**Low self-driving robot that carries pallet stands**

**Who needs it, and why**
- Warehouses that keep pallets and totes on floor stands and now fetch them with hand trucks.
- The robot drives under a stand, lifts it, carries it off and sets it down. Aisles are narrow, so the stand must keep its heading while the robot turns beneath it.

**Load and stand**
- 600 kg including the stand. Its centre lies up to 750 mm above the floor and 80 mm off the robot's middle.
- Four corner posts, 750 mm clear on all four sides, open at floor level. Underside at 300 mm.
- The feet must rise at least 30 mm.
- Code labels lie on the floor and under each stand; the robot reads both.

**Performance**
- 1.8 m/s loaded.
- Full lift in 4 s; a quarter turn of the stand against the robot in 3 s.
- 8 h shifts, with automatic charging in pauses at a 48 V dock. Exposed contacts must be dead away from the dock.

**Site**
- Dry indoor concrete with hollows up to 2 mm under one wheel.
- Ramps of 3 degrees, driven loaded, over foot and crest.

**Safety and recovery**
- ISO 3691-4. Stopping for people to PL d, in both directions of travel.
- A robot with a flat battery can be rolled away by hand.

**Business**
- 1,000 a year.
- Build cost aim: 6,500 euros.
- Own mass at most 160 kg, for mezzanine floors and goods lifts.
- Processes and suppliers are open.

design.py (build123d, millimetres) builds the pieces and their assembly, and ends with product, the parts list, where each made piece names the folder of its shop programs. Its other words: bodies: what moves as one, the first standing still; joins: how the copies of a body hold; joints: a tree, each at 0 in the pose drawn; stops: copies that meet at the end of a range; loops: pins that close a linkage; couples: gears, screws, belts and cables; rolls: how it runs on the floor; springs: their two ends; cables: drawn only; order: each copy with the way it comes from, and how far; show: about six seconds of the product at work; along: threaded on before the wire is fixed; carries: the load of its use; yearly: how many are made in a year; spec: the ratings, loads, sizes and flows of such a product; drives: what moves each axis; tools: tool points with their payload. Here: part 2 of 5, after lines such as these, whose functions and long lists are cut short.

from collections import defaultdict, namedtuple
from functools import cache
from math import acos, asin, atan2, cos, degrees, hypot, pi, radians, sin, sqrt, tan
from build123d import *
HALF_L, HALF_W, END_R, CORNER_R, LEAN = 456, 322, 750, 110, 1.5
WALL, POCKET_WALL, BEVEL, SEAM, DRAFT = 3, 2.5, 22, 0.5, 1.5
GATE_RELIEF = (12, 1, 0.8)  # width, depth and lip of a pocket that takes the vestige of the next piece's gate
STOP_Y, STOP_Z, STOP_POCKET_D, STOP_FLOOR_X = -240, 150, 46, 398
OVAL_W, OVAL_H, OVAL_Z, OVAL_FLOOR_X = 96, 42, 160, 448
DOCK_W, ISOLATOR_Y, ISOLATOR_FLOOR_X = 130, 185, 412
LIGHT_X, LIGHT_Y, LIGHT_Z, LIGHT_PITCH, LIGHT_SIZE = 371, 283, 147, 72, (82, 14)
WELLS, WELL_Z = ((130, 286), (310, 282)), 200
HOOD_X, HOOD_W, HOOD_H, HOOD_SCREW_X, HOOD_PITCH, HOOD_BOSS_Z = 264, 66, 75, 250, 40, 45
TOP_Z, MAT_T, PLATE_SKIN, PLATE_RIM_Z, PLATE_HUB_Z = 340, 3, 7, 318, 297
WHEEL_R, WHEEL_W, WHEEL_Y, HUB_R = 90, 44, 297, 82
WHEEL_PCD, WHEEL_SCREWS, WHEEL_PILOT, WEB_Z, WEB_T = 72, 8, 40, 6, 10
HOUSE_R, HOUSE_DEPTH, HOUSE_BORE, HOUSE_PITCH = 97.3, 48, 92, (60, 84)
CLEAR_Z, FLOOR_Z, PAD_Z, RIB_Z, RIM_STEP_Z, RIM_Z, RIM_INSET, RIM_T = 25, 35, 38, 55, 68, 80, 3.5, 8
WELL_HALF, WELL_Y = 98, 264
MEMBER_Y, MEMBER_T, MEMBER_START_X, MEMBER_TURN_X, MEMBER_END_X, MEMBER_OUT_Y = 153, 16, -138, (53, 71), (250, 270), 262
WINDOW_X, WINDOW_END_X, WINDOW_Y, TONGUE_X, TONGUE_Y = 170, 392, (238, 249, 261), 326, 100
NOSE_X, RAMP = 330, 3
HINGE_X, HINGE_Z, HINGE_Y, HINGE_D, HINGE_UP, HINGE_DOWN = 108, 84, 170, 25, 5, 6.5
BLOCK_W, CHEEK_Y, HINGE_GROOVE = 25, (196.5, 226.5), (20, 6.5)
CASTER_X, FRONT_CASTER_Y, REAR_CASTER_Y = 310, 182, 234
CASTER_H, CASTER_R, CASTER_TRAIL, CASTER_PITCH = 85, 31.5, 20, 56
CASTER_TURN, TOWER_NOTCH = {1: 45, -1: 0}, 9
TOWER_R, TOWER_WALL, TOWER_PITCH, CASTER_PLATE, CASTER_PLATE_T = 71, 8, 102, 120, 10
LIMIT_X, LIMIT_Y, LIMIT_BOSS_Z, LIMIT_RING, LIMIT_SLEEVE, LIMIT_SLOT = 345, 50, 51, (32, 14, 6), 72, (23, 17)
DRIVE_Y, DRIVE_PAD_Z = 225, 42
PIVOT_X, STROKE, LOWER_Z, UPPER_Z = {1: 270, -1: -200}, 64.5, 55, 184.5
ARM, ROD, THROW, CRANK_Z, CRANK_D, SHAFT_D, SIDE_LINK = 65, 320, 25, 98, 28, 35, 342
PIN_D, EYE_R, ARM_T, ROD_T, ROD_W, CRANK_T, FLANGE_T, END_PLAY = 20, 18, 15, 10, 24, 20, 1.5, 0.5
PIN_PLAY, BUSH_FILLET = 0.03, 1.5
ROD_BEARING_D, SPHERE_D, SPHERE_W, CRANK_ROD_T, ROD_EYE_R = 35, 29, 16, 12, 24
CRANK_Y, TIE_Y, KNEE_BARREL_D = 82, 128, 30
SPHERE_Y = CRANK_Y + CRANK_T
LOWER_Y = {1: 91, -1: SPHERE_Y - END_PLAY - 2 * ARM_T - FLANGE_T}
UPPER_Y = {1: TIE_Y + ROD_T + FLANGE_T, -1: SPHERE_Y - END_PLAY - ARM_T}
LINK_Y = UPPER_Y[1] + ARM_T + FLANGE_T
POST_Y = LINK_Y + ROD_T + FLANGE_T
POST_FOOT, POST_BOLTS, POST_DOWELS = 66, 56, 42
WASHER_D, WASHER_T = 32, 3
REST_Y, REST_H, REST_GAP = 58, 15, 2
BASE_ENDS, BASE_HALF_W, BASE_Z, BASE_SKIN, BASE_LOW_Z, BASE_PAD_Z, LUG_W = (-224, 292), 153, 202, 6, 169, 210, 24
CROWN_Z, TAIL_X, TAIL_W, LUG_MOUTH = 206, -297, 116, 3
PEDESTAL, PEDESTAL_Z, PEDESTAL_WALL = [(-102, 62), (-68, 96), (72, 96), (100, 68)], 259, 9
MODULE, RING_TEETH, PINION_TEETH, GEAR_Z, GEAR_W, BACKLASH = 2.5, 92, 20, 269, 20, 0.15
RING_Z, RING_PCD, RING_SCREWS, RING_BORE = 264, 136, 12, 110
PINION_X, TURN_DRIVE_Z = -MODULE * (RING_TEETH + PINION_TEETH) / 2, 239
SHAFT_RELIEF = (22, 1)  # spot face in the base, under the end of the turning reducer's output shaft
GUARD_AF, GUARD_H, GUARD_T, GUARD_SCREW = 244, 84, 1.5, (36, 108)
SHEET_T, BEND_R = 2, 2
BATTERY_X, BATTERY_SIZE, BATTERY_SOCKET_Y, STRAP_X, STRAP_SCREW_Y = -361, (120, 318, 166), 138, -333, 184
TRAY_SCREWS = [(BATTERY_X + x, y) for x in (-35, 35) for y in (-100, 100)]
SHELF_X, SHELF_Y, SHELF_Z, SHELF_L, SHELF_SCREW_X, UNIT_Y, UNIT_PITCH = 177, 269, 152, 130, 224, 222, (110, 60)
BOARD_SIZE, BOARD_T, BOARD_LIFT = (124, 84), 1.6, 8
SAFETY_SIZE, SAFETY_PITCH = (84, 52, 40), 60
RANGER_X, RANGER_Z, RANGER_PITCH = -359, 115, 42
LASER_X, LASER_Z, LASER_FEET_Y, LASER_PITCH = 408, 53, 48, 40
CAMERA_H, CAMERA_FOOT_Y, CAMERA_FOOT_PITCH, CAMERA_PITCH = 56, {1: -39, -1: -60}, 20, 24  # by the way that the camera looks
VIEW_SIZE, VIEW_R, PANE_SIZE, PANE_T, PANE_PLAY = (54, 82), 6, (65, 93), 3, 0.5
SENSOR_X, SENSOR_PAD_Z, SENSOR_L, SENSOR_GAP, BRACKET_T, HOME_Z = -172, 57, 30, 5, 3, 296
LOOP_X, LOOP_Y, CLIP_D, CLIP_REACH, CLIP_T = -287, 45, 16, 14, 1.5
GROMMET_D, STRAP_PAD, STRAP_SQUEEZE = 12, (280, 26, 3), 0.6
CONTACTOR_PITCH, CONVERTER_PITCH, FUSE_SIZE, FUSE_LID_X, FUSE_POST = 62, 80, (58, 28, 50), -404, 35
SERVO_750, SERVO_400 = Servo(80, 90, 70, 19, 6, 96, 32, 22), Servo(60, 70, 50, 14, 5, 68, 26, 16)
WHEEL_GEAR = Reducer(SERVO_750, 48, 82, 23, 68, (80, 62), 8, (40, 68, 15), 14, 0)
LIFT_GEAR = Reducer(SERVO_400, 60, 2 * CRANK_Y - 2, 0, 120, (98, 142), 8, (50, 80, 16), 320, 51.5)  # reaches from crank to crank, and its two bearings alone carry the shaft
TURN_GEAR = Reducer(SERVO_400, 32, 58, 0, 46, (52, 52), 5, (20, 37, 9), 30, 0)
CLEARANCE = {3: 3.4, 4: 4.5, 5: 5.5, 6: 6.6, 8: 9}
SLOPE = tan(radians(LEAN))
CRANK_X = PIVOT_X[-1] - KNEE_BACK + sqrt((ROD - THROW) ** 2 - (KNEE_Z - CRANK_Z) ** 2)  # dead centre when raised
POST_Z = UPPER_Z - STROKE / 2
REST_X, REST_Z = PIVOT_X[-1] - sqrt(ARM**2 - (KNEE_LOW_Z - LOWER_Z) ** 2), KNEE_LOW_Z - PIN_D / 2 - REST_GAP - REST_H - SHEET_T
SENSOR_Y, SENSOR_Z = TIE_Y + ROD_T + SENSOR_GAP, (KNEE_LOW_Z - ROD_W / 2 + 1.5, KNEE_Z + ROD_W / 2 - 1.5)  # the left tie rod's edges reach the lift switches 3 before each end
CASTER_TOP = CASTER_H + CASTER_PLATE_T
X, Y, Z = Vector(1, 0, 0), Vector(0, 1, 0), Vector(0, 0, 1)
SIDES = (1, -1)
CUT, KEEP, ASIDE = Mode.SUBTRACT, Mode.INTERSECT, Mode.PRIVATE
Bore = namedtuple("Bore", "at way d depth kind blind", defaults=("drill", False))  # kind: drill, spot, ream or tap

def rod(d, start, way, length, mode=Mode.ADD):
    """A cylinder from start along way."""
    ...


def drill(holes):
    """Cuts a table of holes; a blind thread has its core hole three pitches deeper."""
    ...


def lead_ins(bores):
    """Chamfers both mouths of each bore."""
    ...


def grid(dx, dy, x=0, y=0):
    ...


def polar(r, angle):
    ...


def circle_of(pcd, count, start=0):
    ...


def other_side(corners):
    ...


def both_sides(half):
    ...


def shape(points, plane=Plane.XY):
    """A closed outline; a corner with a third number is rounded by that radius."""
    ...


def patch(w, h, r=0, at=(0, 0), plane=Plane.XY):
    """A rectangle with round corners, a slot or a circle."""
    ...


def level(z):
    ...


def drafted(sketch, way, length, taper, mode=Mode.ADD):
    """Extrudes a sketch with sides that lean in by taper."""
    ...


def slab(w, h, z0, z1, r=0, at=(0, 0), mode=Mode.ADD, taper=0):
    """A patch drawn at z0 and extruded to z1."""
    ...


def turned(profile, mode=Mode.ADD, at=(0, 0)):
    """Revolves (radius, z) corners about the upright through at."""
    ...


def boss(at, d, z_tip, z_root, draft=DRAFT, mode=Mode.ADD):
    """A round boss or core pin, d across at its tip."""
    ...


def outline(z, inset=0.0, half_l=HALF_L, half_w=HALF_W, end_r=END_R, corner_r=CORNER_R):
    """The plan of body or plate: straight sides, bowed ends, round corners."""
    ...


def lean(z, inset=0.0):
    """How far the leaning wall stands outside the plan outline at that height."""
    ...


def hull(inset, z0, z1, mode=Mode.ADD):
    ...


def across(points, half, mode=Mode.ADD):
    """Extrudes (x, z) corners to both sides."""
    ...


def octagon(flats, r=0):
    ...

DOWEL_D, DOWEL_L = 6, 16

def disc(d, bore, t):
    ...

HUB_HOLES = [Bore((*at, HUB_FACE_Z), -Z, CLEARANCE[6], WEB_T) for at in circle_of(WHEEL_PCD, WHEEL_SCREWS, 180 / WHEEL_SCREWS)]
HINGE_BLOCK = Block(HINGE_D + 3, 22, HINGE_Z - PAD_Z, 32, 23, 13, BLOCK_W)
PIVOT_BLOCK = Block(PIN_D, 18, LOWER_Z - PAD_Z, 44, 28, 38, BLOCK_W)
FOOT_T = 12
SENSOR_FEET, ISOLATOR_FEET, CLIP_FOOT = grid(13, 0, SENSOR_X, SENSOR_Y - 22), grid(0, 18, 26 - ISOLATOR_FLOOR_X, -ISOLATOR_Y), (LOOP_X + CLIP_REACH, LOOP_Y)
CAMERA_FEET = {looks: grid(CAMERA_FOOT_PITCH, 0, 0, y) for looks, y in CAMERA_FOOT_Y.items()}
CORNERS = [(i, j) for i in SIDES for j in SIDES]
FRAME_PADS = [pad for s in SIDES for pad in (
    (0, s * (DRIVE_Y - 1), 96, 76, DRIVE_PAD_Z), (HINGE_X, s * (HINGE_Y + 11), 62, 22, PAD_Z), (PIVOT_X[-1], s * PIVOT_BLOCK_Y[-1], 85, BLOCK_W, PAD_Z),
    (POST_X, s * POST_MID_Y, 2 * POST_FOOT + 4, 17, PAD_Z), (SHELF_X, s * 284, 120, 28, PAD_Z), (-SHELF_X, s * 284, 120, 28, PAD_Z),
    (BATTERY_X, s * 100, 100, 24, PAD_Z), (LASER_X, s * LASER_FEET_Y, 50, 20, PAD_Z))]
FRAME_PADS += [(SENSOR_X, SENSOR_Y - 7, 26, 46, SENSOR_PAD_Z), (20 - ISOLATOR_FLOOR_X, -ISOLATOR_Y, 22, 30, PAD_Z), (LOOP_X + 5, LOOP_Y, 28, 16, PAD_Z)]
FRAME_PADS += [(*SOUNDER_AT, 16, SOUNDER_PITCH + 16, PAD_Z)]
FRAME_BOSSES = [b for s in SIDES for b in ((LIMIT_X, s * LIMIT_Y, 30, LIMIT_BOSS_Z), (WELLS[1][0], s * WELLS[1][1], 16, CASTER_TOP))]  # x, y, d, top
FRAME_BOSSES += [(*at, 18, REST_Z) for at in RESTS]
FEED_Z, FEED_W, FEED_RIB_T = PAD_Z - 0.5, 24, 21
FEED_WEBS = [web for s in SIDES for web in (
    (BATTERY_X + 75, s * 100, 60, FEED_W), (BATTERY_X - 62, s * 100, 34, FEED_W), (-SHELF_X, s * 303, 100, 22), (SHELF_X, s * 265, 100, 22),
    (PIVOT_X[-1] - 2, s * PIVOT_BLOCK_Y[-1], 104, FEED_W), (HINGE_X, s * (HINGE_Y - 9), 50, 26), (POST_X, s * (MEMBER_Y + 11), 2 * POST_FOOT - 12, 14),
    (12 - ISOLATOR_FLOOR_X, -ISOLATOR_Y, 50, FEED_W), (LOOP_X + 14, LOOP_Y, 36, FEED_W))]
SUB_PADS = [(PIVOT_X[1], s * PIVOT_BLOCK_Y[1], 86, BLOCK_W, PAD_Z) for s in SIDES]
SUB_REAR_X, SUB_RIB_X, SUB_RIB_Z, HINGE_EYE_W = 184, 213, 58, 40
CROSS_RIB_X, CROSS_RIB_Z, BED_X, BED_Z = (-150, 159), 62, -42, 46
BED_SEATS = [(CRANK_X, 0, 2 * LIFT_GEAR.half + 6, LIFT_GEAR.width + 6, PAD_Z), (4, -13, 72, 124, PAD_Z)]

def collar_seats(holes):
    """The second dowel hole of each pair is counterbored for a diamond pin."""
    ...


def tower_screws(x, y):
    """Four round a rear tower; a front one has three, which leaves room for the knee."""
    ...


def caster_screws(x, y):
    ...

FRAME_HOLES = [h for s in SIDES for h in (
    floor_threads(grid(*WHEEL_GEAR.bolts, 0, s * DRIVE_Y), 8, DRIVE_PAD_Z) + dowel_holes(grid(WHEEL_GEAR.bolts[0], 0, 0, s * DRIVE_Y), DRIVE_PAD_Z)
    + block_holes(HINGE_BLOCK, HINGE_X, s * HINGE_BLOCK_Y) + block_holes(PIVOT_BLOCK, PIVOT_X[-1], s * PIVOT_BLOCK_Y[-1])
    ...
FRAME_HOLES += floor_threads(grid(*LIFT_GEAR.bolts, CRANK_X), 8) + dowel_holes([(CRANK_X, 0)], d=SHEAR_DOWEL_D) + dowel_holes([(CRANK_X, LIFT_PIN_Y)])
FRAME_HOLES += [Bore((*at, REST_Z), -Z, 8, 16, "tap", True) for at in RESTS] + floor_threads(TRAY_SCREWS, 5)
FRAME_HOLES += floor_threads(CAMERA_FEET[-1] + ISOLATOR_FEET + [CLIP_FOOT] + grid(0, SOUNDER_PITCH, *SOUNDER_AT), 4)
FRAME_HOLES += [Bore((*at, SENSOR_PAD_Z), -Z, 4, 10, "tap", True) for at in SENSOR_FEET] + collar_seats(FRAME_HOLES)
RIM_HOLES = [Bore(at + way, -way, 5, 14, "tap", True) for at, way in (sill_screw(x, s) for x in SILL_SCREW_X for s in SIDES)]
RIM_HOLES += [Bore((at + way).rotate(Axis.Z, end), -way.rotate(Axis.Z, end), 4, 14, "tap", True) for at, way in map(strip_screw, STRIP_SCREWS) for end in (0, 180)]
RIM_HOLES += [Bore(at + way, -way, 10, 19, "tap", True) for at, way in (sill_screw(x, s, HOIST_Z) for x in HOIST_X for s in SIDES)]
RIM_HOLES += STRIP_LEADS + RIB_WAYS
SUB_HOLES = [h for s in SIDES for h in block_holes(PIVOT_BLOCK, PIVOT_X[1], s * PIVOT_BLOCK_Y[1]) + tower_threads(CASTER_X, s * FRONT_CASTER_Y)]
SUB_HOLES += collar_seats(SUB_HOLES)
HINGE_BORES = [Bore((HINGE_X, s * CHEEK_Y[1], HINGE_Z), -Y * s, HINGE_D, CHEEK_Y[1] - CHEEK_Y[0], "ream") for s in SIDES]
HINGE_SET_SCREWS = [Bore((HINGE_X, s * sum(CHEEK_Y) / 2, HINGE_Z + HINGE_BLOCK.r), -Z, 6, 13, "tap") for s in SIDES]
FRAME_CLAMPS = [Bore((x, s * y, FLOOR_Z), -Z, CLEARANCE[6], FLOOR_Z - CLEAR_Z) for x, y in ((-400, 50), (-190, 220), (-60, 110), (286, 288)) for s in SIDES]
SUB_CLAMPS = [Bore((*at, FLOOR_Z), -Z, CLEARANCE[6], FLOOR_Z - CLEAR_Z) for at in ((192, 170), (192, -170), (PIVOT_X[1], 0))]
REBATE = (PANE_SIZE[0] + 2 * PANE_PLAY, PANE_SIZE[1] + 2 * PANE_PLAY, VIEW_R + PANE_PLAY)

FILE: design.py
def rib(a, b, top, t=RIM_T, root=FLOOR_Z):
    """A drafted rib from a to b, with a round crest and fillets at its root."""
    run, foot = Vector(*b) - Vector(*a), t / 2 + (top - root) * tan(radians(2))
    half = [(foot + 4, root - 1), (foot + 4, root - 0.2), (foot, root + 0.2, 3), (t / 2, top, 2.5)]
    extrude(shape(half + [(-c[0], *c[1:]) for c in half[::-1]], Plane((*a, 0), x_dir=Z.cross(run), z_dir=run)), run.length)


def pads(table, stock, root=FLOOR_Z):
    add([slab(w, h, root - 1, top + stock, 6, (x, y), ASIDE, 3) for x, y, w, h, top in table])


def tower(x, y, stock):
    """The ring wall in which a caster swivels, with its screw bosses."""
    top, inner = CASTER_H + stock, TOWER_R - TOWER_WALL
    turned([(0, CLEAR_Z), (TOWER_R + 1.6, CLEAR_Z), (TOWER_R - stock * SLOPE, top), (0, top)], at=(x, y))
    add([boss(at, 18 - 2 * stock * SLOPE, top, CLEAR_Z, mode=ASIDE) for at in tower_screws(x, y)])
    boss((x, y), 2 * inner - 3, CLEAR_Z, top, mode=CUT)


@cache
def main_frame_casting(stock=0):
    out, inner, outer, (turn0, turn1), (end0, end1) = HALF_W + 20, MEMBER_Y - MEMBER_T / 2, MEMBER_Y + MEMBER_T / 2, MEMBER_TURN_X, MEMBER_END_X
    well, wall, eye = [(-WELL_HALF, WELL_Y, 6), (WELL_HALF, WELL_Y, 6), (WELL_HALF, out), (-WELL_HALF, out)], WELL_HALF + RIM_T + 1, HINGE_X - 31
    member = [(MEMBER_START_X, inner, 6), (turn1, inner, 20), (turn1, WINDOW_Y[0] - 10, 5), (end1, WINDOW_Y[0] - 10, 6), (end1, out), (end0, out), (end0, MEMBER_OUT_Y, 6),
              (wall, MEMBER_OUT_Y, 6), (wall, out), (-wall, out), (-wall, WELL_Y + 11, 5), (turn0, WELL_Y + 11, 5), (turn0, outer, 6), (MEMBER_START_X, outer, 6)]
    window = [(WINDOW_X, CHEEK_Y[0] - 2, 4), (eye, CHEEK_Y[0] - 2, 4), (eye, WINDOW_Y[0], 8), (WINDOW_X - 30, WINDOW_Y[0], 50), (end0 - 10, WINDOW_Y[1], 50), (end1 - 2, WINDOW_Y[1], 20),
              (CASTER_X - 18, WINDOW_Y[2], 30), (WINDOW_END_X, WINDOW_Y[2], 40), (WINDOW_END_X, TONGUE_Y, 30), (TONGUE_X, TONGUE_Y, 10)]
    with BuildPart() as tub:
        with BuildSketch(level(RIM_Z)) as s:
            add(outline(0, RIM_T - lean(RIM_Z, RIM_INSET)))
            add([shape(member), shape(other_side(member))], mode=CUT)
            fillet(s.vertices().filter_by(lambda v: abs(v.X) < end1 + 1 and abs(v.Y) > WHEEL_Y), 5)
        add([drafted(bay, -Z, RIM_Z - FLOOR_Z, 2, ASIDE) for bay in s.sketch.faces()])
        fillet(tub.edges().group_by(Axis.Z)[0], 3)
    with BuildPart() as p:
        hull(RIM_INSET, CLEAR_Z, RIM_STEP_Z)
        hull(RIM_INSET + 2, RIM_STEP_Z, RIM_Z)  # set back where the skin laps it
        add(tub.part, mode=CUT)
        for opening in (well, other_side(well), both_sides(window)):
            drafted(shape(opening, level(CLEAR_Z)), Z, RIM_Z, -DRAFT, CUT)
        slab(CROSS_RIB_X[-1] - BED_X, 2 * MEMBER_Y, FLOOR_Z - 1, BED_Z, 8, ((CROSS_RIB_X[-1] + BED_X) / 2, 0), taper=10)
        slab(*VIEW_SIZE, CLEAR_Z, RIM_Z, VIEW_R, mode=CUT, taper=-3)  # the floor camera looks through here
        for s in SIDES:
            rib((REST_X, s * MEMBER_Y), (CROSS_RIB_X[0] + 6, s * MEMBER_Y), RIB_Z, FEED_RIB_T)  # thick enough to feed the tower's foot
            rib((CROSS_RIB_X[0] + 6, s * MEMBER_Y), (MEMBER_START_X + 12, s * MEMBER_Y), RIB_Z, MEMBER_T - 1)
            rib((WELLS[1][0], s * WELLS[1][1]), (WELLS[1][0], s * (HALF_W - RIM_T - 1)), RIM_STEP_Z, MEMBER_T - 2)  # feeds the cover post from the rim
            slab(28, 46, FLOOR_Z - 1, RIB_Z + 3, 5, (REST_X + 2, s * (MEMBER_Y + 13)), taper=DRAFT)  # ties the ribs to the tower
            web = [(38, 50), (38, 80), (0, 80), (-30, 76), (-56, 63), (-74, 47), (-56, 34)]  # between tower and rim
            drafted(shape([(x - CASTER_X, s * (y + REAR_CASTER_Y)) for x, y in web], level(FLOOR_Z - 1)), Z, RIM_Z - FLOOR_Z, DRAFT)
            tower(-CASTER_X, s * REAR_CASTER_Y, stock)
        rib((REST_X, -MEMBER_Y), (REST_X, MEMBER_Y), RIB_Z - 1, MEMBER_T - 2)
        for x in CROSS_RIB_X:
            rib((x, -MEMBER_Y), (x, MEMBER_Y), CROSS_RIB_Z)
        add([slab(w, 24, FLOOR_Z - 1, CROSS_RIB_Z + 1, 5, (x, s * MEMBER_Y), ASIDE, 3) for s in SIDES for x, w in ((CROSS_RIB_X[0] + 5, 20), (CROSS_RIB_X[1], 14))]
            + [boss((x, y), d - 2 * stock * SLOPE, top + stock, FLOOR_Z - 1, mode=ASIDE) for x, y, d, top in FRAME_BOSSES])
        add([slab(w, h, FLOOR_Z - 1, FEED_Z, 3, (x, y), ASIDE, 20) for x, y, w, h in FEED_WEBS])
        pads(FRAME_PADS, stock)
        add([slab(w - 2 * stock, h - 2 * stock, top + stock, RIM_Z, 10, (x, y), ASIDE, -2 if stock else 0) for x, y, w, h, top in BED_SEATS], mode=CUT)
    return p.part


@cache
def make_main_frame():
    with BuildPart() as p:
        add(main_frame_casting())
        across([(NOSE_X, CLEAR_Z), (NOSE_X, 0), (HALF_L, 0), (HALF_L, CLEAR_Z + (HALF_L - NOSE_X) * tan(radians(RAMP)))], HALF_W, CUT)
        extrude(patch(*REBATE, plane=level(CLEAR_Z)), PANE_T + PANE_PLAY, mode=CUT)
        drill(FRAME_CLAMPS + FRAME_HOLES + RIM_HOLES)
    return p.part


def cheeks(y0, y1, z_wide, z_narrow, stock):
    """Keeps what lies between two side faces; as cast they carry stock and draft."""
    grow = abs(z_wide - z_narrow) * SLOPE if stock else 0
    extrude(shape([(y0 - stock - grow, z_wide), (y1 + stock + grow, z_wide), (y1 + stock, z_narrow), (y0 - stock, z_narrow)], Plane.YZ), HALF_L, both=True, mode=KEEP)


@cache
def sub_frame_casting(stock=0):
    r, top, arm_y = HINGE_EYE_W / 2, HINGE_Z + HINGE_BLOCK.r, sum(CHEEK_Y) / 2
    with BuildPart() as eye:
        across([(HINGE_X - r - 1.6, CLEAR_Z), (HINGE_X + r + 1.6, CLEAR_Z), (HINGE_X + r, top, 16), (HINGE_X - r, top, 16)], HALF_W)
        cheeks(*CHEEK_Y, CLEAR_Z, top, stock)
    with BuildPart() as p:
        slab(TONGUE_X - 9 - SUB_REAR_X, 2 * CHEEK_Y[1], CLEAR_Z, FLOOR_Z, 8, ((TONGUE_X - 9 + SUB_REAR_X) / 2, 0), taper=2)
        add([eye.part, eye.part.mirror(Plane.XZ)])
        rib((SUB_RIB_X, -arm_y), (SUB_RIB_X, arm_y), SUB_RIB_Z, MEMBER_T)
        for s in SIDES:
            slab(CASTER_X - HINGE_X, 16, CLEAR_Z, CASTER_H - 12, 4, ((CASTER_X + HINGE_X) / 2, s * arm_y), taper=2)
            tower(CASTER_X, s * FRONT_CASTER_Y, stock)
            slab(50, ARM_T + 8, CASTER_H - TOWER_NOTCH, CASTER_TOP, 0, (CASTER_X - TOWER_R + 15, s * (UPPER_Y[1] + ARM_T / 2)), CUT, -20)
        pads(SUB_PADS, stock)
    return p.part


@cache
def make_sub_frame():
    with BuildPart() as p:
        add(sub_frame_casting())
        drill(SUB_CLAMPS + SUB_HOLES + HINGE_SET_SCREWS + HINGE_BORES)
        lead_ins(HINGE_BORES)
    return p.part


def caster_plate_holes(x=-CASTER_X, y=0):
    return [Bore((u - x, v, CASTER_PLATE_T), -Z, CLEARANCE[8], CASTER_PLATE_T) for u, v in tower_screws(x, y) + caster_screws(x, y)]


CASTER_PLATE_THREADS = [Bore((*at, CASTER_PLATE_T), -Z, d, CASTER_PLATE_T, "tap") for d, places in (
    (6, [(0, WELLS[1][1] - REAR_CASTER_Y)]), (5, grid(2 * (STRAP_X + CASTER_X), 0, 0, STRAP_SCREW_Y - REAR_CASTER_Y))) for at in places]
CASTER_PLATE_THREADS += [Bore((*at, CASTER_PLATE_T), -Z, 4, CASTER_PLATE_T, "tap")
                         for at in grid(2 * (RANGER_X + CASTER_X), RANGER_PITCH) + grid(CONTACTOR_PITCH, 0) + [(CONVERTER_PITCH - CONTACTOR_PITCH / 2, 0)]]


@cache
def make_caster_plate():
    with BuildPart() as p:
        slab(CASTER_PLATE + 4, CASTER_PLATE + 4, 0, CASTER_PLATE_T, 11)
        drill(caster_plate_holes() + CASTER_PLATE_THREADS)
    return p.part


@cache
def make_caster_beam():
    with BuildPart() as p:
        slab(CASTER_PLATE + 4, CASTER_PLATE + 4 + 2 * FRONT_CASTER_Y, 0, CASTER_PLATE_T, 11)
        extrude(shape(both_sides([(-CASTER_PLATE, 188), (-CASTER_PLATE / 2 - 2, 188), (8, 118, 20)])), CASTER_PLATE_T, mode=CUT)
        for s in SIDES:
            drill(caster_plate_holes(CASTER_X, s * FRONT_CASTER_Y))
            slab(*LIMIT_SLOT, 0, CASTER_PLATE_T, LIMIT_SLOT[1] / 2, (LIMIT_X - CASTER_X + 1.5, s * LIMIT_Y), CUT)
    return p.part


def foot_t(b):
    """The hinge block's screws go through its whole height."""
    return b.height + b.r if b is HINGE_BLOCK else FOOT_T


def block_profile(b):
    """Foot and crown about the bore; y is up."""
    half = [(b.half, -b.height), (b.half, foot_t(b) - b.height, 2)] + ([] if b is HINGE_BLOCK else [(b.r, FOOT_T - b.height, 3.2), (b.r, b.r, b.r - 5)])
    return half + [(-c[0], *c[1:]) for c in half[::-1]]


def foot_holes(b):
    top = foot_t(b) - b.height
    holes = [Bore((s * b.bolts, top, 0), -Y, CLEARANCE[8], foot_t(b)) for s in SIDES]
    holes += [Bore((s * b.dowels, top, 0), -Y, DOWEL_D, FOOT_T, "ream") if b.dowels > b.r else Bore((s * b.dowels, -b.height, 0), Y, DOWEL_D, 10, "ream", True) for s in SIDES]
    return holes + ([Bore((0, b.r, 0), -Y, 6, b.r - 8, "tap")] if b is PIVOT_BLOCK else [])


def mouth_chamfer(d):
    return BUSH_FILLET if d in (BUSH_D, HINGE_BLOCK.bore) else LEAD_IN


def pillow_block(b):
    with BuildPart() as p:
        extrude(shape(block_profile(b)), b.width / 2, both=True)
        r, h, lead = b.bore / 2, b.width / 2, mouth_chamfer(b.bore)
        turned([(0, -h), (r, -h), (r, h - lead), (r + lead, h), (0, h)], CUT)
        drill(foot_holes(b))
    return p.part


@cache
def make_hinge_block():
    return pillow_block(HINGE_BLOCK)


@cache
def make_pivot_block():
    return pillow_block(PIVOT_BLOCK)


def make_limit_sleeve():
    return disc(LIMIT_RING[1], 8.5, LIMIT_SLEEVE)


def make_limit_ring():
    return disc(LIMIT_RING[0], LIMIT_RING[1] - 0.5, LIMIT_RING[2])


# ======== Lift
BUSH_D, END_THREAD, LEAD_IN = PIN_D + 3, 16, 0.5
ROD_SEAT = ROD_BEARING_D - 0.03  # N7
TIE_FLAT = 14  # the long tie rod is gripped by flats on its eyes
# Diameter and length of each pin and shaft
END = {1: "front", -1: "rear"}
PINS = {"Hinge pin": (HINGE_D - PIN_PLAY, CHEEK_Y[1] - HINGE_Y + END_PLAY), "Post pin": (PIN_D - PIN_PLAY, POST_Y + ARM_T - LINK_Y + END_PLAY)}
PINS |= {f"{END[end].title()} {name}": (PIN_D - PIN_PLAY, length) for end in SIDES for name, length in (
    ("lower shaft", 2 * (LOWER_Y[end] + ARM_T + END_PLAY)), ("upper shaft", 2 * ((LINK_Y + ROD_T if end > 0 else UPPER_Y[end] + ARM_T) + END_PLAY)),
    ("knee pin", 2 * ((UPPER_Y[end] + ARM_T if end > 0 else TIE_Y + ROD_T) + END_PLAY)))}
# Centres, thickness, shank width and the two bores of each link
LINKS = {"Lower arm": (ARM, ARM_T, 2 * EYE_R, (BUSH_D, PIN_D)), "Upper arm": (ARM, ARM_T, 2 * EYE_R, (BUSH_D, BUSH_D)),
         "Tie rod": (PIVOT_X[1] - PIVOT_X[-1], ROD_T, ROD_W, (BUSH_D, BUSH_D)), "Crank rod": (ROD, CRANK_ROD_T, ROD_W, (ROD_SEAT, ROD_SEAT)),
         "Side link": (SIDE_LINK, ROD_T, ROD_W, (BUSH_D, BUSH_D))}
OUTER_FLANGE = ("Side link", 0)  # the link and eye whose bush has its flange outward, on the post
HINGE_GROOVE_Z = (CHEEK_Y[1] - CHEEK_Y[0] - PINS["Hinge pin"][1] - HINGE_GROOVE[1]) / 2

KNEE_SET_SCREW = Bore((ARM + EYE_R, 0, ARM_T / 2), -X, 6, 10, "tap")


def pin_threads(name):
    """An M8 thread in each end takes an end washer; the short post pin is tapped right through. The hinge pin has one, and a groove that its set screw enters."""
    d, length = PINS[name]
    if name == "Post pin":
        return [Bore((0, 0, length / 2), -Z, 8, length, "tap")]
    return [Bore((0, 0, s * length / 2), -Z * s, 8, END_THREAD, "tap", True) for s in ((1,) if name == "Hinge pin" else SIDES)]


@cache
def pin(name):
    d, length = PINS[name]
    with BuildPart() as p:
        Cylinder(d / 2, length)
        chamfer(p.edges().filter_by(GeomType.CIRCLE), LEAD_IN)
        if name == "Hinge pin":
            revolve(patch(d - HINGE_GROOVE[0], HINGE_GROOVE[1], 0, (d / 2, HINGE_GROOVE_Z + HINGE_GROOVE[1] / 2), Plane.XZ), Axis.Z, mode=CUT)
        if name == "Front knee pin":
            Cylinder(KNEE_BARREL_D / 2, 2 * LOWER_Y[1])
        drill(pin_threads(name))
    return p.part


def make_hinge_pin():
    return pin("Hinge pin")


def make_rear_lower_shaft():
    return pin("Rear lower shaft")


def make_front_lower_shaft():
    return pin("Front lower shaft")


def make_rear_upper_shaft():
    return pin("Rear upper shaft")


def make_front_upper_shaft():
    return pin("Front upper shaft")


def make_rear_knee_pin():
    return pin("Rear knee pin")


def make_front_knee_pin():
    return pin("Front knee pin")


def make_post_pin():
    return pin("Post pin")


def reamed(d, t, at=(0, 0), below=False):
    """A bore through a plate, with a lead-in at the top or below."""
    lead = mouth_chamfer(d)
    profile = [(0, 0), (d / 2, 0), (d / 2, t - lead), (d / 2 + lead, t), (0, t)]
    turned([(r, t - z if below else z) for r, z in profile], CUT, at)


def link_outline(name):
    length, t, width, bores = LINKS[name]
    with BuildSketch() as s:
        with Locations((length / 2, 0)):
            SlotCenterToCenter(length, width)
        if width < 2 * EYE_R:
            flat, r = TIE_FLAT if name == "Tie rod" else 0, ROD_EYE_R if ROD_SEAT in bores else EYE_R
            add([patch(2 * r + flat, 2 * r, r, at) for at in grid(length - flat, 0, length / 2)])
            fillet(s.vertices().filter_by(lambda v: abs(abs(v.Y) - width / 2) < 0.01), 20)
    return s.sketch


@cache
def link(name):
    length, t, width, bores = LINKS[name]
    with BuildPart() as p:
        extrude(link_outline(name), t)
        for k, x in enumerate((0, length)):
            reamed(bores[k], t, (x, 0), (name, k) == OUTER_FLANGE)
        drill([KNEE_SET_SCREW] if PIN_D in bores else [])
    return p.part


def make_lower_arm():
    return link("Lower arm")


def make_upper_arm():
    return link("Upper arm")


def make_tie_rod():
    return link("Tie rod")


def make_crank_rod():
    return link("Crank rod")


def make_side_link():
    return link("Side link")


POST_H, POST_FOOT_T = POST_Z - PAD_Z, 17
POST_HALF = [(POST_FOOT, -POST_H), (POST_FOOT, POST_FOOT_T - POST_H, 2), (POST_BOLTS - 11, POST_FOOT_T - POST_H, 4), (EYE_R - 2, EYE_R, 14)]
POST_PROFILE = POST_HALF + [(-c[0], *c[1:]) for c in POST_HALF[::-1]]
POST_HOLES = [h for s in SIDES for h in (Bore((s * POST_BOLTS, -POST_H, ARM_T / 2), Y, 8.5, POST_FOOT_T), Bore((s * POST_DOWELS, -POST_H, ARM_T / 2), Y, DOWEL_D, 10, "ream", True))]
POST_SET_SCREW = Bore((0, EYE_R, ARM_T / 2), -Y, 6, 10, "tap")


@cache
def make_link_post():
    with BuildPart() as p:
        extrude(shape(POST_PROFILE), ARM_T)
        reamed(PIN_D, ARM_T)
        drill(POST_HOLES + [POST_SET_SCREW])
    return p.part


# Shaft, width, height, and the depths in shaft and hub, to DIN 6885
Key = namedtuple("Key", "d w h seat way")
CRANK_KEY, REDUCER_KEY = Key(CRANK_D, 8, 7, 4, 3.3), Key(SHAFT_D, 10, 8, 5, 3.3)
CRANK_HUB_R, CRANK_LOBE_R, CRANK_PIN_L = 25, 16, SPHERE_W - 0.3  # the end washer clamps the bearing's inner ring, so nothing slides on the pin
CRANK_SHAFT_L, REDUCER_KEY_L = 2 * (CRANK_Y + CRANK_T), 80
# Diameter, from and to: crank, reducer, crank
SHAFT_STEPS = [(CRANK_D, -CRANK_SHAFT_L / 2, -CRANK_Y), (SHAFT_D, -CRANK_Y, CRANK_Y), (CRANK_D, CRANK_Y, CRANK_SHAFT_L / 2)]
# Key, place and length, each on both sides: a seat that runs out at each end, and one for the reducer
KEY_SEATS = [(CRANK_KEY, s * CRANK_SHAFT_L / 2, 2 * CRANK_T + CRANK_KEY.w) for s in SIDES] + [(REDUCER_KEY, 0, REDUCER_KEY_L)]
CRANK_THREAD = Bore((THROW, 0, CRANK_T + CRANK_PIN_L), -Z, 8, END_THREAD, "tap", True)
CRANK_SET_SCREWS = [Bore((0, s * CRANK_HUB_R, CRANK_T / 2), -Y * s, 6, 9, "tap") for s in SIDES]  # one on each key


def crank_outline():
    slant = degrees(acos((CRANK_HUB_R - CRANK_LOBE_R) / THROW))
    (ax, ay), (bx, by) = polar(CRANK_HUB_R, slant), polar(CRANK_LOBE_R, slant)
    with BuildSketch() as s:
        with BuildLine():
            ThreePointArc((ax, ay), (-CRANK_HUB_R, 0), (ax, -ay))
            Line((ax, -ay), (THROW + bx, -by))
            ThreePointArc((THROW + bx, -by), (THROW + CRANK_LOBE_R, 0), (THROW + bx, by))
            Line((THROW + bx, by), (ax, ay))
        make_face()
    return s.sketch


@cache
def make_crank():
    top = CRANK_T + CRANK_PIN_L
    with BuildPart() as p:
        extrude(crank_outline(), CRANK_T, dir=Z)
        turned([(0, CRANK_T), (PIN_D / 2, CRANK_T), (PIN_D / 2, top - LEAD_IN), (PIN_D / 2 - LEAD_IN, top), (0, top)], at=(THROW, 0))
        turned([(0, 0), (CRANK_D / 2 + LEAD_IN, 0), (CRANK_D / 2, LEAD_IN), (CRANK_D / 2, CRANK_T), (0, CRANK_T)], CUT)
        slab(CRANK_KEY.w, CRANK_D + 2 * CRANK_KEY.way, 0, CRANK_T, mode=CUT)
        drill([CRANK_THREAD, *CRANK_SET_SCREWS])
    return p.part


def key_plane(k, side, z):
    return Plane(side * (k.d / 2 - k.seat) + Z * z, x_dir=Z, z_dir=side)


@cache
def make_crank_shaft():
    with BuildPart() as p:
        for d, z0, z1 in SHAFT_STEPS:
            rod(d, (0, 0, z0), Z, z1 - z0)
        rims = p.edges().filter_by(GeomType.CIRCLE).group_by(Axis.Z)
        chamfer([*rims[0], *rims[-1], rims[-2].sort_by(SortBy.RADIUS)[-1]], LEAD_IN)
        for k, z, length in KEY_SEATS:
            for side in (Y, -Y):
                extrude(patch(length, k.w, k.w / 2, plane=key_plane(k, side, z)), 2 * k.h, mode=CUT)
    return p.part


SPACER_Y = {1: LOWER_Y[1] + ARM_T, -1: SPHERE_Y + SPHERE_W}  # from here to the tie rod's bush
KNEE_SPACERS = {end: (28, PIN_D + 0.5, TIE_Y - FLANGE_T - END_PLAY - y) for end, y in SPACER_Y.items()}


def make_knee_spacer():
    return disc(*KNEE_SPACERS[-1])


def make_long_knee_spacer():
    return disc(*KNEE_SPACERS[1])


def make_end_washer():
    return disc(WASHER_D, 8.5, WASHER_T)


BASE_ROOF_Z, CLIP_PAD_Z, SEAT_R = BASE_Z - BASE_SKIN, BASE_Z + 2, RING_PCD / 2 + 10
BASE_LUG_Y = {end: y - FLANGE_T for end, y in UPPER_Y.items()}
LUGS = [(PIVOT_X[end], s * (BASE_LUG_Y[end] - LUG_W / 2)) for end, s in CORNERS]
GUARD_SCREWS = grid(2 * GUARD_SCREW[0], 2 * GUARD_SCREW[1])
BASE_PADS = [(PINION_X, 0, 64, 68, BASE_PAD_Z), (HOOD_X, 0, HOOD_W + 4, HOOD_W + 4, BASE_PAD_Z), (0, CAMERA_FOOT_Y[1] + 2, 34, 16, BASE_PAD_Z), (LOOP_X + 7, LOOP_Y, 28, 22, CLIP_PAD_Z)]
BASE_PADS += [(0, s * (GUARD_SCREW[1] + 2), 88, 24, BASE_PAD_Z) for s in SIDES]
BASE_WAYS = [Bore(at, -Z, GROMMET_D, at[2] - BASE_ROOF_Z) for at in ((HOOD_SCREW_X, 0, BASE_PAD_Z), (-40, -8, CROWN_Z), (-135, -55, BASE_Z))]
# A dowel and a diamond pin each for the ring and the turning reducer, reamed in one clamping, fix the gears' centres
RING_DOWELS, TURN_DOWELS = grid(0, RING_PCD), grid(0, TURN_GEAR.bolts[1])
BASE_HOLES = [Bore((*at, RING_Z), -Z, DOWEL_D - 0.02, 10, "ream", True) for at in RING_DOWELS]
BASE_HOLES += [Bore((PINION_X, y, BASE_PAD_Z), -Z, DOWEL_D - 0.02, BASE_PAD_Z - BASE_ROOF_Z, "ream") for x, y in TURN_DOWELS]
BASE_HOLES += [Bore((*at, RING_Z), -Z, 8, 18, "tap", True) for at in circle_of(RING_PCD, RING_SCREWS, 15)] + collar_seats(BASE_HOLES)
BASE_HOLES += [Bore((*at, BASE_PAD_Z), -Z, 4, BASE_PAD_Z - BASE_ROOF_Z) for at in grid(0, HOOD_PITCH, HOOD_SCREW_X)] + [Bore((*CLIP_FOOT, CLIP_PAD_Z), -Z, 4, CLIP_PAD_Z - BASE_ROOF_Z, "tap")] + BASE_WAYS
BASE_HOLES += [Bore((PINION_X, 0, BASE_PAD_Z), -Z, *SHAFT_RELIEF, "drill", True)]
# Each pair of lugs has one bore, whose mouths are drilled wider to start the long drill and to lead the shaft in
LUG_BORES = [Bore((PIVOT_X[end], y - LUG_MOUTH, UPPER_Z), -Y, PIN_D, 2 * (y - LUG_MOUTH), "ream") for end, y in BASE_LUG_Y.items()]
LUG_MOUTHS = [Bore((PIVOT_X[end], s * BASE_LUG_Y[end], UPPER_Z), -Y * s, PIN_D + 2 * LEAD_IN, LUG_MOUTH - 0.6 * LEAD_IN, "spot", True) for end, s in CORNERS]
BASE_JIG_HOLES = [Bore((*at, BASE_PAD_Z), -Z, d, BASE_PAD_Z - BASE_ROOF_Z, "tap") for d, places in ((4, GUARD_SCREWS + CAMERA_FEET[1]), (5, grid(*TURN_GEAR.bolts, PINION_X))) for at in places]
BASE_JIG_HOLES += [Bore((*at, UPPER_Z - EYE_R), Z, 6, 10, "tap") for at in LUGS]
BASE_CLAMPS = [Bore((x, s * y, BASE_Z), -Z, CLEARANCE[6], BASE_SKIN) for x, y in ((-160, 48), (200, 60)) for s in SIDES]
# Cast opening for the lift reducer: from, to, width, corner radius and ceiling. Milled relief over the lift motor: x, y, length, width and ceiling.
BASE_WINDOW = (CRANK_X - LIFT_GEAR.half - 7, CRANK_X + LIFT_GEAR.half + 10, LIFT_GEAR.width + 10, 18, 230)
MOTOR_RELIEF = (-98, LIFT_GEAR.offset, 72, SERVO_400.flange + 8, 198)
HOOD_RELIEF_X = HOOD_X + HOOD_W / 2 - 4  # from here a notch in the pad takes the vestige of the hood's gate
# The front end is milled down from here, so that it clears the deck when the front casters rise
BASE_STEP_X, BASE_STEP_Y, BASE_STEP_Z = 240, HOOD_W / 2 + 4, BASE_Z - 1.5


@cache
def lifted_base_core():
    """The hollow of the pedestal, round the camera's well, and the opening for the lift reducer."""
    (w0, w1, wide, corner, ceiling), r, under = BASE_WINDOW, RING_BORE / 2, PEDESTAL_Z - PEDESTAL_WALL
    with BuildPart() as hollow:
        drafted(offset(shape(both_sides([(*c, 25) for c in PEDESTAL]), level(BASE_ROOF_Z - 1)), -PEDESTAL_WALL - 3, mode=ASIDE), Z, under - BASE_ROOF_Z + 1, 2)
        fillet(hollow.edges().group_by(Axis.Z)[-1], 3)
        turned([(0, CROWN_Z - BASE_SKIN), (r + 6, CROWN_Z - BASE_SKIN, 5), (r + 8, RING_Z - 36, 5), (SEAT_R - 3, RING_Z - 27, 4), (SEAT_R - 2, under + 1), (0, under + 1)], CUT)
    with BuildPart() as window:
        slab(w1 - w0, wide, BASE_ROOF_Z - 1, ceiling, corner, ((w0 + w1) / 2, 0), taper=2)
        fillet(window.edges().group_by(Axis.Z)[-1], 12)
    return hollow.part + window.part


@cache
def lifted_base_casting(stock=0):
    """A tray, open below, whose broad side girders pass outside the cranks; with four shaft lugs, the ring's box pedestal with the camera's well,
    a tongue for the switch hood, and a tail under the deck's slot that carries the cable loop."""
    low, top, rear, front, (x0, x1) = UPPER_Z - EYE_R, RING_Z + stock, BASE_LUG_Y[-1] - 3, BASE_LUG_Y[1] - 3, BASE_ENDS
    r = RING_BORE / 2
    plan = [(x0, rear, 4), (-176, rear, 20), (-130, 145, 30), (-50, 145, 60), (-20, BASE_HALF_W, 60), (170, BASE_HALF_W, 30), (196, front, 30), (x1, front, 2)]
    girder = [(x0 + 8, rear - 19, 8), (-165, rear - 25, 40), (-90, 112, 60), (-10, 120, 60), (30, 127, 60), (105, 127, 40), (150, 92, 40), (190, 92, 60), (245, front - 19, 20), (x1 - 7, front - 19, 8)]
    with BuildPart() as bay:
        drafted(shape(both_sides(girder), level(BASE_LOW_Z)), Z, BASE_ROOF_Z - BASE_LOW_Z, 2)
        fillet(bay.edges().group_by(Axis.Z)[-1], 6)
    with BuildPart() as box:
        drafted(shape(both_sides([(*c, 25) for c in PEDESTAL]), level(CROWN_Z - 1)), Z, PEDESTAL_Z - CROWN_Z + 1, DRAFT)
        fillet(box.edges().group_by(Axis.Z)[-1], 6)
    lugs = []
    for end, y in BASE_LUG_Y.items():
        x, grow = PIVOT_X[end], stock + (1 if stock else 0)
        with BuildPart() as lug:
            across([(x - EYE_R - 1, BASE_Z), (x + EYE_R + 1, BASE_Z), (x + EYE_R, low, 10), (x - EYE_R, low, 10)], HALF_W)
            extrude(shape([(y - LUG_W - 1, BASE_Z), (y + grow, BASE_Z), (y + stock, low), (y - LUG_W, low)], Plane.YZ), HALF_L, both=True, mode=KEEP)
        lugs += [lug.part, lug.part.mirror(Plane.XZ)]
    with BuildPart() as p:
        drafted(shape(both_sides(plan), level(BASE_Z)), -Z, BASE_Z - BASE_LOW_Z, DRAFT)
        slab(110, HOOD_W + 12, BASE_Z, BASE_ROOF_Z, 10, (HOOD_X - 17, 0), taper=2)
        slab(100, TAIL_W, BASE_Z, BASE_ROOF_Z, 6, (TAIL_X + 50, 0), taper=2)
        add(bay.part, mode=CUT)
        across([(160, BASE_LOW_Z - 1), (200, BASE_LOW_Z + 7), (HALF_L, BASE_LOW_Z + 7), (HALF_L, BASE_LOW_Z - 1)], HALF_W, CUT)  # the girders clear the front knees
        for s in SIDES:  # and arch over the crank rods
            arch = [(-30, BASE_LOW_Z - 1), (-9, BASE_LOW_Z + 8, 20), (8, BASE_LOW_Z + 8, 8), (16, BASE_LOW_Z - 1)]
            extrude(shape([(s * (SPHERE_Y + SPHERE_W / 2 + c[0]), *c[1:]) for c in arch], Plane.YZ.offset(CRANK_X)), x0 - CRANK_X, mode=CUT)
        add(lugs)
        drafted(shape(both_sides([(-106, 143, 20), (-50, 143, 60), (-20, BASE_HALF_W - 2, 60), (112, BASE_HALF_W - 2, 10)]), level(BASE_Z - 1)), Z, CROWN_Z - BASE_Z + 1, 20)
        add(box.part)
        boss((0, 0), 2 * SEAT_R - stock / 14, top, PEDESTAL_Z - 1, 2)
        turned([(0, CROWN_Z), (r + 1, CROWN_Z, 3), (r + 3 + stock / 28, top), (0, top)], CUT)
        add(lifted_base_core(), mode=CUT)
        pads(BASE_PADS, stock, BASE_Z)
    return p.part


@cache
def make_lifted_base():
    with BuildPart() as p:
        add(lifted_base_casting())
        x, y, w, h, ceiling = MOTOR_RELIEF
        slab(w, h, BASE_LOW_Z - 1, ceiling, 10, (x, y), CUT)
        add([slab(100, BASE_HALF_W, BASE_STEP_Z, CROWN_Z, 10, (BASE_STEP_X + 50, s * (BASE_STEP_Y + BASE_HALF_W / 2)), ASIDE) for s in SIDES], mode=CUT)
        slab(2 * GATE_RELIEF[0], GATE_RELIEF[0], BASE_PAD_Z - GATE_RELIEF[1], BASE_PAD_Z, GATE_RELIEF[0] / 2, (HOOD_RELIEF_X + GATE_RELIEF[0], 0), CUT)
        drill(BASE_CLAMPS + BASE_HOLES + BASE_JIG_HOLES + LUG_MOUTHS)
        drill(LUG_BORES)
    return p.part


# ======== Turntable
PINION_BORE, PINION_KEY, PINION_KEY_TO = 16, 5, 10.3  # DIN 6885


def gear_outline(teeth):
    """Involute teeth of 20 degrees, one of them centred on +x."""
    pitch = MODULE * teeth / 2
    base, tip, root = pitch * cos(radians(20)), pitch + MODULE, pitch - 1.25 * MODULE

    def half_tooth(r):
        roll = acos(min(base / r, 1))
        return degrees((pi * MODULE / 2 - BACKLASH) / (2 * pitch) + tan(radians(20)) - radians(20) - tan(roll) + roll)

    radii, step = [max(base, root), pitch, tip], 360 / teeth
    with BuildSketch() as s:
        with BuildLine():
            with BuildLine(mode=Mode.PRIVATE) as tooth:
                for k in SIDES:
                    ThreePointArc(*[polar(r, k * half_tooth(r)) for r in radii])
                    if root < base:
                        Line(polar(root, k * half_tooth(base)), polar(base, k * half_tooth(base)))
                ThreePointArc(polar(tip, -half_tooth(tip)), (tip, 0), polar(tip, half_tooth(tip)))
                ThreePointArc(polar(root, half_tooth(root)), polar(root, step / 2), polar(root, step - half_tooth(root)))
            add([edge.rotate(Axis.Z, k * step) for k in range(teeth) for edge in tooth.edges()])
        make_face()
    return s.sketch


@cache
def make_pinion():
    with BuildPart() as p:
        extrude(gear_outline(PINION_TEETH), GEAR_W, dir=Z)
        rod(PINION_BORE, (0, 0, 0), Z, GEAR_W, CUT)
        slab(PINION_KEY_TO, PINION_KEY, 0, GEAR_W, at=(PINION_KEY_TO / 2, 0), mode=CUT)
    return p.part


# ======== Bent sheet. A path is the middle of the sheet in (x, z); the width lies along y.
Fold = namedtuple("Fold", "path width t holes")
MID = SHEET_T / 2
BATTERY_Z = PAD_Z + SHEET_T
STRAP_Z = BATTERY_Z + BATTERY_SIZE[2] + STRAP_PAD[2] - STRAP_SQUEEZE
GUARD_FOOT, GUARD_FLAP = (86, 22, 13), (54, 23, 6)  # width, reach, and how far the tab stands off the guard's edge
TRAY_HALF, STANDOFF_D, STANDOFF_L, STANDOFF_PITCH = BATTERY_SIZE[0] / 2 + 1.5, 7.2, 22, 104
DOCK_X, ISOLATOR_X, SENSOR_WALL_Y = BATTERY_X - TRAY_HALF - MID, 4 - ISOLATOR_FLOOR_X, SENSOR_Y + 13  # faces of the walls that carry them


def punched(d, places, z, t=SHEET_T):
    return [Bore((*at, z), Z, d, t) for at in places]


def hat(half, foot, z0, z1):
    return [(-foot, z0), (-half, z0), (-half, z1), (half, z1), (half, z0), (foot, z0)]


def guard_path():
    """Half an octagon, from the middle of the front to the pinion's guard."""
    corners = circle_of((GUARD_AF + GUARD_T) / cos(pi / 8), 8, 22.5)[:4]
    return [(corners[0][0], SEAM), *corners, (corners[3][0], TURN_GEAR.half + 3)]


def camera_fold(foot):
    return Fold([(foot - 9, MID), (foot + 14, MID), (foot + 14, CAMERA_H - MID), (20, CAMERA_H - MID)], 40, SHEET_T,
                punched(CLEARANCE[4], grid(0, CAMERA_FOOT_PITCH, foot), 0) + punched(23, [(0, 0)], CAMERA_H - SHEET_T)
                + punched(CLEARANCE[3], grid(CAMERA_PITCH, CAMERA_PITCH), CAMERA_H - SHEET_T))


FOLDS = {
    "Shelf": Fold([(SHELF_Y + 29, PAD_Z + MID), (SHELF_Y, PAD_Z + MID), (SHELF_Y, SHELF_Z - MID), (UNIT_Y - 42, SHELF_Z - MID)], SHELF_L, SHEET_T,
                  punched(CLEARANCE[6], grid(0, SHELF_SCREW_X - WELLS[0][0], WELLS[0][1]), PAD_Z) + punched(5.4, grid(*UNIT_PITCH[::-1], UNIT_Y), SHELF_Z - SHEET_T)
                  + punched(CLEARANCE[4], grid(0, SAFETY_PITCH, UNIT_Y), SHELF_Z - SHEET_T)),
    "Camera bracket": camera_fold(CAMERA_FOOT_Y[1]),
    "Floor camera bracket": camera_fold(CAMERA_FOOT_Y[-1]),  # stands outside the camera's view
    "Laser bracket": Fold(hat(34, LASER_FEET_Y + 9, PAD_Z + MID, LASER_Z - MID), 54, SHEET_T,
                          punched(CLEARANCE[4], grid(2 * LASER_FEET_Y, 30), PAD_Z) + punched(CLEARANCE[4], grid(LASER_PITCH, LASER_PITCH), LASER_Z - SHEET_T)),
    "Switch bracket": Fold([(SENSOR_Y - 29, SENSOR_PAD_Z + BRACKET_T / 2), (SENSOR_WALL_Y + BRACKET_T / 2, SENSOR_PAD_Z + BRACKET_T / 2), (SENSOR_WALL_Y + BRACKET_T / 2, SENSOR_Z[1] + 12)], 26, BRACKET_T,
                           punched(CLEARANCE[4], [(y, SENSOR_X - x) for x, y in SENSOR_FEET], SENSOR_PAD_Z, BRACKET_T) + [Bore((SENSOR_WALL_Y, 0, z), X, 12.5, BRACKET_T) for z in SENSOR_Z]),
    "Isolator bracket": Fold([(ISOLATOR_X + 29, PAD_Z + BRACKET_T / 2), (ISOLATOR_X + BRACKET_T / 2, PAD_Z + BRACKET_T / 2), (ISOLATOR_X + BRACKET_T / 2, STOP_Z + 20)], 36, BRACKET_T,
                             punched(CLEARANCE[4], [(x, y + ISOLATOR_Y) for x, y in ISOLATOR_FEET], PAD_Z, BRACKET_T) + [Bore((ISOLATOR_X, 0, STOP_Z), X, 22.3, BRACKET_T)]),
    "Cable bridge": Fold(hat(REST_Y - 13, REST_Y + 10, REST_Z + MID, REST_Z + REST_H - 2), 24, SHEET_T, punched(CLEARANCE[8], grid(2 * REST_Y, 0), REST_Z)),  # keeps the cables under the rear knee pin
    "Battery tray": Fold([(s * TRAY_HALF, z) for s, z in ((-1, OVAL_Z + 14), (-1, PAD_Z + MID), (1, PAD_Z + MID), (1, PAD_Z + 22))], 250, SHEET_T,  # its back wall carries the charging contacts
                         punched(CLEARANCE[5], [(x - BATTERY_X, y) for x, y in TRAY_SCREWS], PAD_Z)
                         + [Bore((-TRAY_HALF - MID, s * STANDOFF_PITCH / 2, OVAL_Z), X, STANDOFF_D, SHEET_T) for s in SIDES]),
    "Battery strap": Fold(hat(BATTERY_SIZE[1] / 2 + 1.5, STRAP_SCREW_Y + 10, CASTER_TOP + MID, STRAP_Z + MID), 30, SHEET_T,
                          punched(CLEARANCE[5], grid(2 * STRAP_SCREW_Y, 0), CASTER_TOP)),
    "Pinion guard": Fold(hat(TURN_GEAR.half + GUARD_T / 2, 0, TURN_DRIVE_Z + 8, PLATE_HUB_Z - 1.25)[1:-1], 44, GUARD_T,
                         [Bore((s * TURN_GEAR.half, y, TURN_DRIVE_Z + 17), X * s, CLEARANCE[4], GUARD_T) for s in SIDES for y in (-9, 9)]),
    "Ring guard": Fold(guard_path(), GUARD_H - GUARD_FOOT[2], GUARD_T, []),
}


def bend_r(t):
    return 2 * t if t > SHEET_T else BEND_R


def sheet_section(path, t):
    """Both faces of a bent sheet, with their inner and outer radii."""
    points = [Vector(*p) for p in path]
    ways = [(b - a).normalized() for a, b in zip(points, points[1:])]
    faces = {1: [], -1: []}
    for p, a, b in zip(points, ways[:1] + ways, ways + ways[-1:]):
        turn = a.cross(b).Z
        for s in SIDES:
            q = p + Z.cross(a + b) * (s * t / 2 / (1 + a.dot(b)))
            faces[s].append((q.X, q.Y, 0 if abs(turn) < 1e-6 else bend_r(t) if turn * s > 0 else bend_r(t) + t))
    return faces[1] + faces[-1][::-1]


@cache
def folded(name):
    f = FOLDS[name]
    with BuildPart() as p:
        across(sheet_section(f.path, f.t), f.width / 2)
        drill(f.holes)
    return p.part


def make_shelf():
    return folded("Shelf")


def make_camera_bracket():
    return folded("Camera bracket")


def make_floor_camera_bracket():
    return folded("Floor camera bracket")


def make_laser_bracket():
    return folded("Laser bracket")


def make_switch_bracket():
    return folded("Switch bracket")


def make_isolator_bracket():
    return folded("Isolator bracket")


def make_cable_bridge():
    return folded("Cable bridge")


def make_battery_tray():
    return folded("Battery tray")


def make_battery_strap():
    return folded("Battery strap")


@cache
def make_battery_pad():
    with BuildPart() as p:
        slab(*STRAP_PAD[:2], 0, STRAP_PAD[2], 4)
    return p.part


def guard(name, wall, tab, holes=()):
    """A bent guard with a tab turned in from the -y edge of its leg at z = wall."""
    edge = -FOLDS[name].width / 2
    out = edge - tab[2] + GUARD_T / 2
    with BuildPart() as p:
        add(folded(name))
        extrude(shape(sheet_section([(edge + 1, wall), (out, wall), (out, wall - tab[1])], GUARD_T), Plane.YZ), tab[0] / 2, both=True)
        drill([Bore((x, edge - tab[2], z), Y, CLEARANCE[4], GUARD_T) for x, z in holes])
    return p.part


@cache
def make_pinion_guard():
    return guard("Pinion guard", FOLDS["Pinion guard"].path[1][1], GUARD_FLAP)


@cache
def make_right_ring_guard():
    """Its y is up."""
    return guard("Ring guard", (GUARD_AF + GUARD_T) / 2, GUARD_FOOT, [at for at in GUARD_SCREWS if at[1] > 0])


@cache
def make_left_ring_guard():
    with BuildPart() as p:
        mirror(make_right_ring_guard(), Plane.XY)
    return p.part


# ======== Charging contacts and boards
CONTACT_D, CONTACT_H, CONTACT_STUD, CONTACT_Y, CONTACT_RELIEF, INSULATOR_T = 24, 4, 18, 24, (4.4, 3), 6
COLLAR_D, COLLAR_FLATS, COLLAR_L = 13, 10, INSULATOR_T + 0.4  # the insulator's sheet comes up to 0.3 thicker


@cache
def make_charge_contact():
    """The collar is longer than the insulator is thick, so the nut clamps metal only; its flats keep the contact from turning."""
    r, (neck, relief), z = CONTACT_D / 2, CONTACT_RELIEF, -COLLAR_L
    with BuildPart() as p:
        turned([(0, -CONTACT_STUD), (2.2, -CONTACT_STUD), (3, 0.8 - CONTACT_STUD), (3, z - relief), (neck / 2, z - relief), (neck / 2, z), (COLLAR_D / 2, z), (COLLAR_D / 2, 0),
                (r, 0), (r, CONTACT_H), (0, CONTACT_H)])
        for s in SIDES:
            slab(CONTACT_D, 4, z, 0, at=(0, s * (COLLAR_FLATS / 2 + 2)), mode=CUT)
    return p.part


@cache
def make_contact_insulator():
    with BuildSketch() as keyed:
        with GridLocations(2 * CONTACT_Y, 0, 2, 1):
            Circle(COLLAR_D / 2 + 0.1)
        Rectangle(DOCK_W, COLLAR_FLATS + 0.2, mode=KEEP)
    with BuildPart() as p:
        slab(DOCK_W - 6, OVAL_H - 6, 0, INSULATOR_T, OVAL_H / 2 - 3)
        extrude(keyed.sketch, INSULATOR_T, mode=CUT)
        drill(punched(CLEARANCE[4], grid(STANDOFF_PITCH, 0), 0, INSULATOR_T))
    return p.part


@cache
def make_control_board():
    with BuildPart() as p:
        slab(*BOARD_SIZE, 0, BOARD_T)
        drill(punched(4.3, grid(*UNIT_PITCH), 0))
    return p.part


@cache
def make_light_board():
    with BuildPart() as p:
        slab(*LIGHT_SIZE, 0, BOARD_T)
        drill(punched(3.2, grid(LIGHT_PITCH, 0), 0))
    return p.part


# ======== Bought drives. A servo's flange is at z = 0, its shaft points to +z and its sockets to +y.
def servo_length(m):
    return m.stator + m.brake + m.encoder


def shaft_length(m):
    return m.shaft + 16


@cache
def servo_stator(m):
    with BuildPart() as p:
        slab(m.flange, m.flange, -m.stator, 0, 5)
        for x, y in circle_of(m.pcd + 14, 4, 45):  # reliefs for the flange screws
            slab(22, 22, -m.stator, -8, 6, (x, y), CUT)
        rod(m.pilot - 0.04, (0, 0, 0), Z, 3)
        with Locations((0, m.flange / 2 + 5, 14 - m.stator)):  # power and brake socket
            Box(16, 14, 20)
        rod(m.flange / 2 + 1, (0, 0, 8 - m.stator), Z, m.stator - 24, CUT)
        rod(m.shaft + 0.1, (0, 0, -m.stator), Z, m.stator + 3, CUT)
        drill([Bore((*at, 0), -Z, CLEARANCE[m.screw], 8) for at in circle_of(m.pcd, 4, 45)])
    return p.part


@cache
def servo_rotor(m):
    with BuildPart() as p:
        rod(m.shaft, (0, 0, 4 - servo_length(m)), Z, servo_length(m) - 4 + shaft_length(m))
        rod(m.flange / 2, (0, 0, 8.5 - m.stator), Z, m.stator - 25)
        slab(4, 5, 8, shaft_length(m) - 2, at=(m.shaft / 2, 0))  # key
    return p.part


@cache
def servo_brake(m):
    with BuildPart() as p:
        extrude(shape(octagon(m.flange - 3, 6), level(-m.stator)), -m.brake)
        rod(m.shaft + 0.1, (0, 0, -m.stator), -Z, m.brake, CUT)
    return p.part


@cache
def servo_encoder(m):
    with BuildPart() as p:
        rod(m.flange - 20, (0, 0, -servo_length(m)), Z, m.encoder)
        fillet(p.edges().sort_by(Axis.Z)[0], 3)
        with Locations((0, m.flange / 2 - 7, m.encoder / 2 + 1 - servo_length(m))):  # socket
            Box(12, 12, 12)
        rod(m.shaft + 0.1, (0, 0, 3 - servo_length(m)), Z, m.encoder, CUT)
    return p.part

def motor_threads(g):
    return [Bore((-g.face, y, z + g.offset), X, g.servo.screw, 13, "tap") for y, z in circle_of(g.servo.pcd, 4, 45)]


GUARD_X = PINION_X - 9
GUARD_THREADS = [Bore((GUARD_X - PINION_X + x, s * TURN_GEAR.half, 17), -Y * s, 4, 9, "tap") for s in SIDES for x in (-9, 9)]
FLANGE_Z = WHEEL_Y + WEB_Z - DRIVE_Y
FLANGE_THREADS = [Bore((*h.at[:2], FLANGE_Z), -Z, 6, 12, "tap") for h in HUB_HOLES]
PINION_THREAD = Bore((0, 0, GEAR_Z + GEAR_W - 0.5 - TURN_DRIVE_Z), -Z, 5, 13, "tap")
HUB_SCREW_Z, HUB_WALL, SEAL_GRIP = 10, 9, 2
SUNK, LIFT_SHOULDER = 10, 48  # counterbores of the lift and turning reducers; the top of the lift reducer beside its drum
LIFT_WAIST, WAIST_D = (-60, -15), 72  # the tube between the lift reducer's gear case and its far bearing
HOUSE_THREADS = [Bore((*at, WHEEL_GEAR.width / 2), -Z, 4, 11, "tap") for at in grid(*HOUSE_PITCH)]


def crown_z(g):
    """Where the crown wheel lies beside the input shaft."""
    return g.offset - g.servo.shaft / 2 - 10.5 if g.offset else g.servo.shaft / 2 + 5


def bearing_places(g):
    return 1.5 - g.width / 2, g.width / 2 + g.nose - g.bearing[2] - (8 if g.nose else 1.5)


def hub_thread(g):
    """For the screw that locks the input hub on the motor's shaft."""
    return Bore((HUB_SCREW_Z - g.face, g.servo.shaft / 2 + HUB_WALL, 0), -Y, 6, HUB_WALL + 1, "tap")
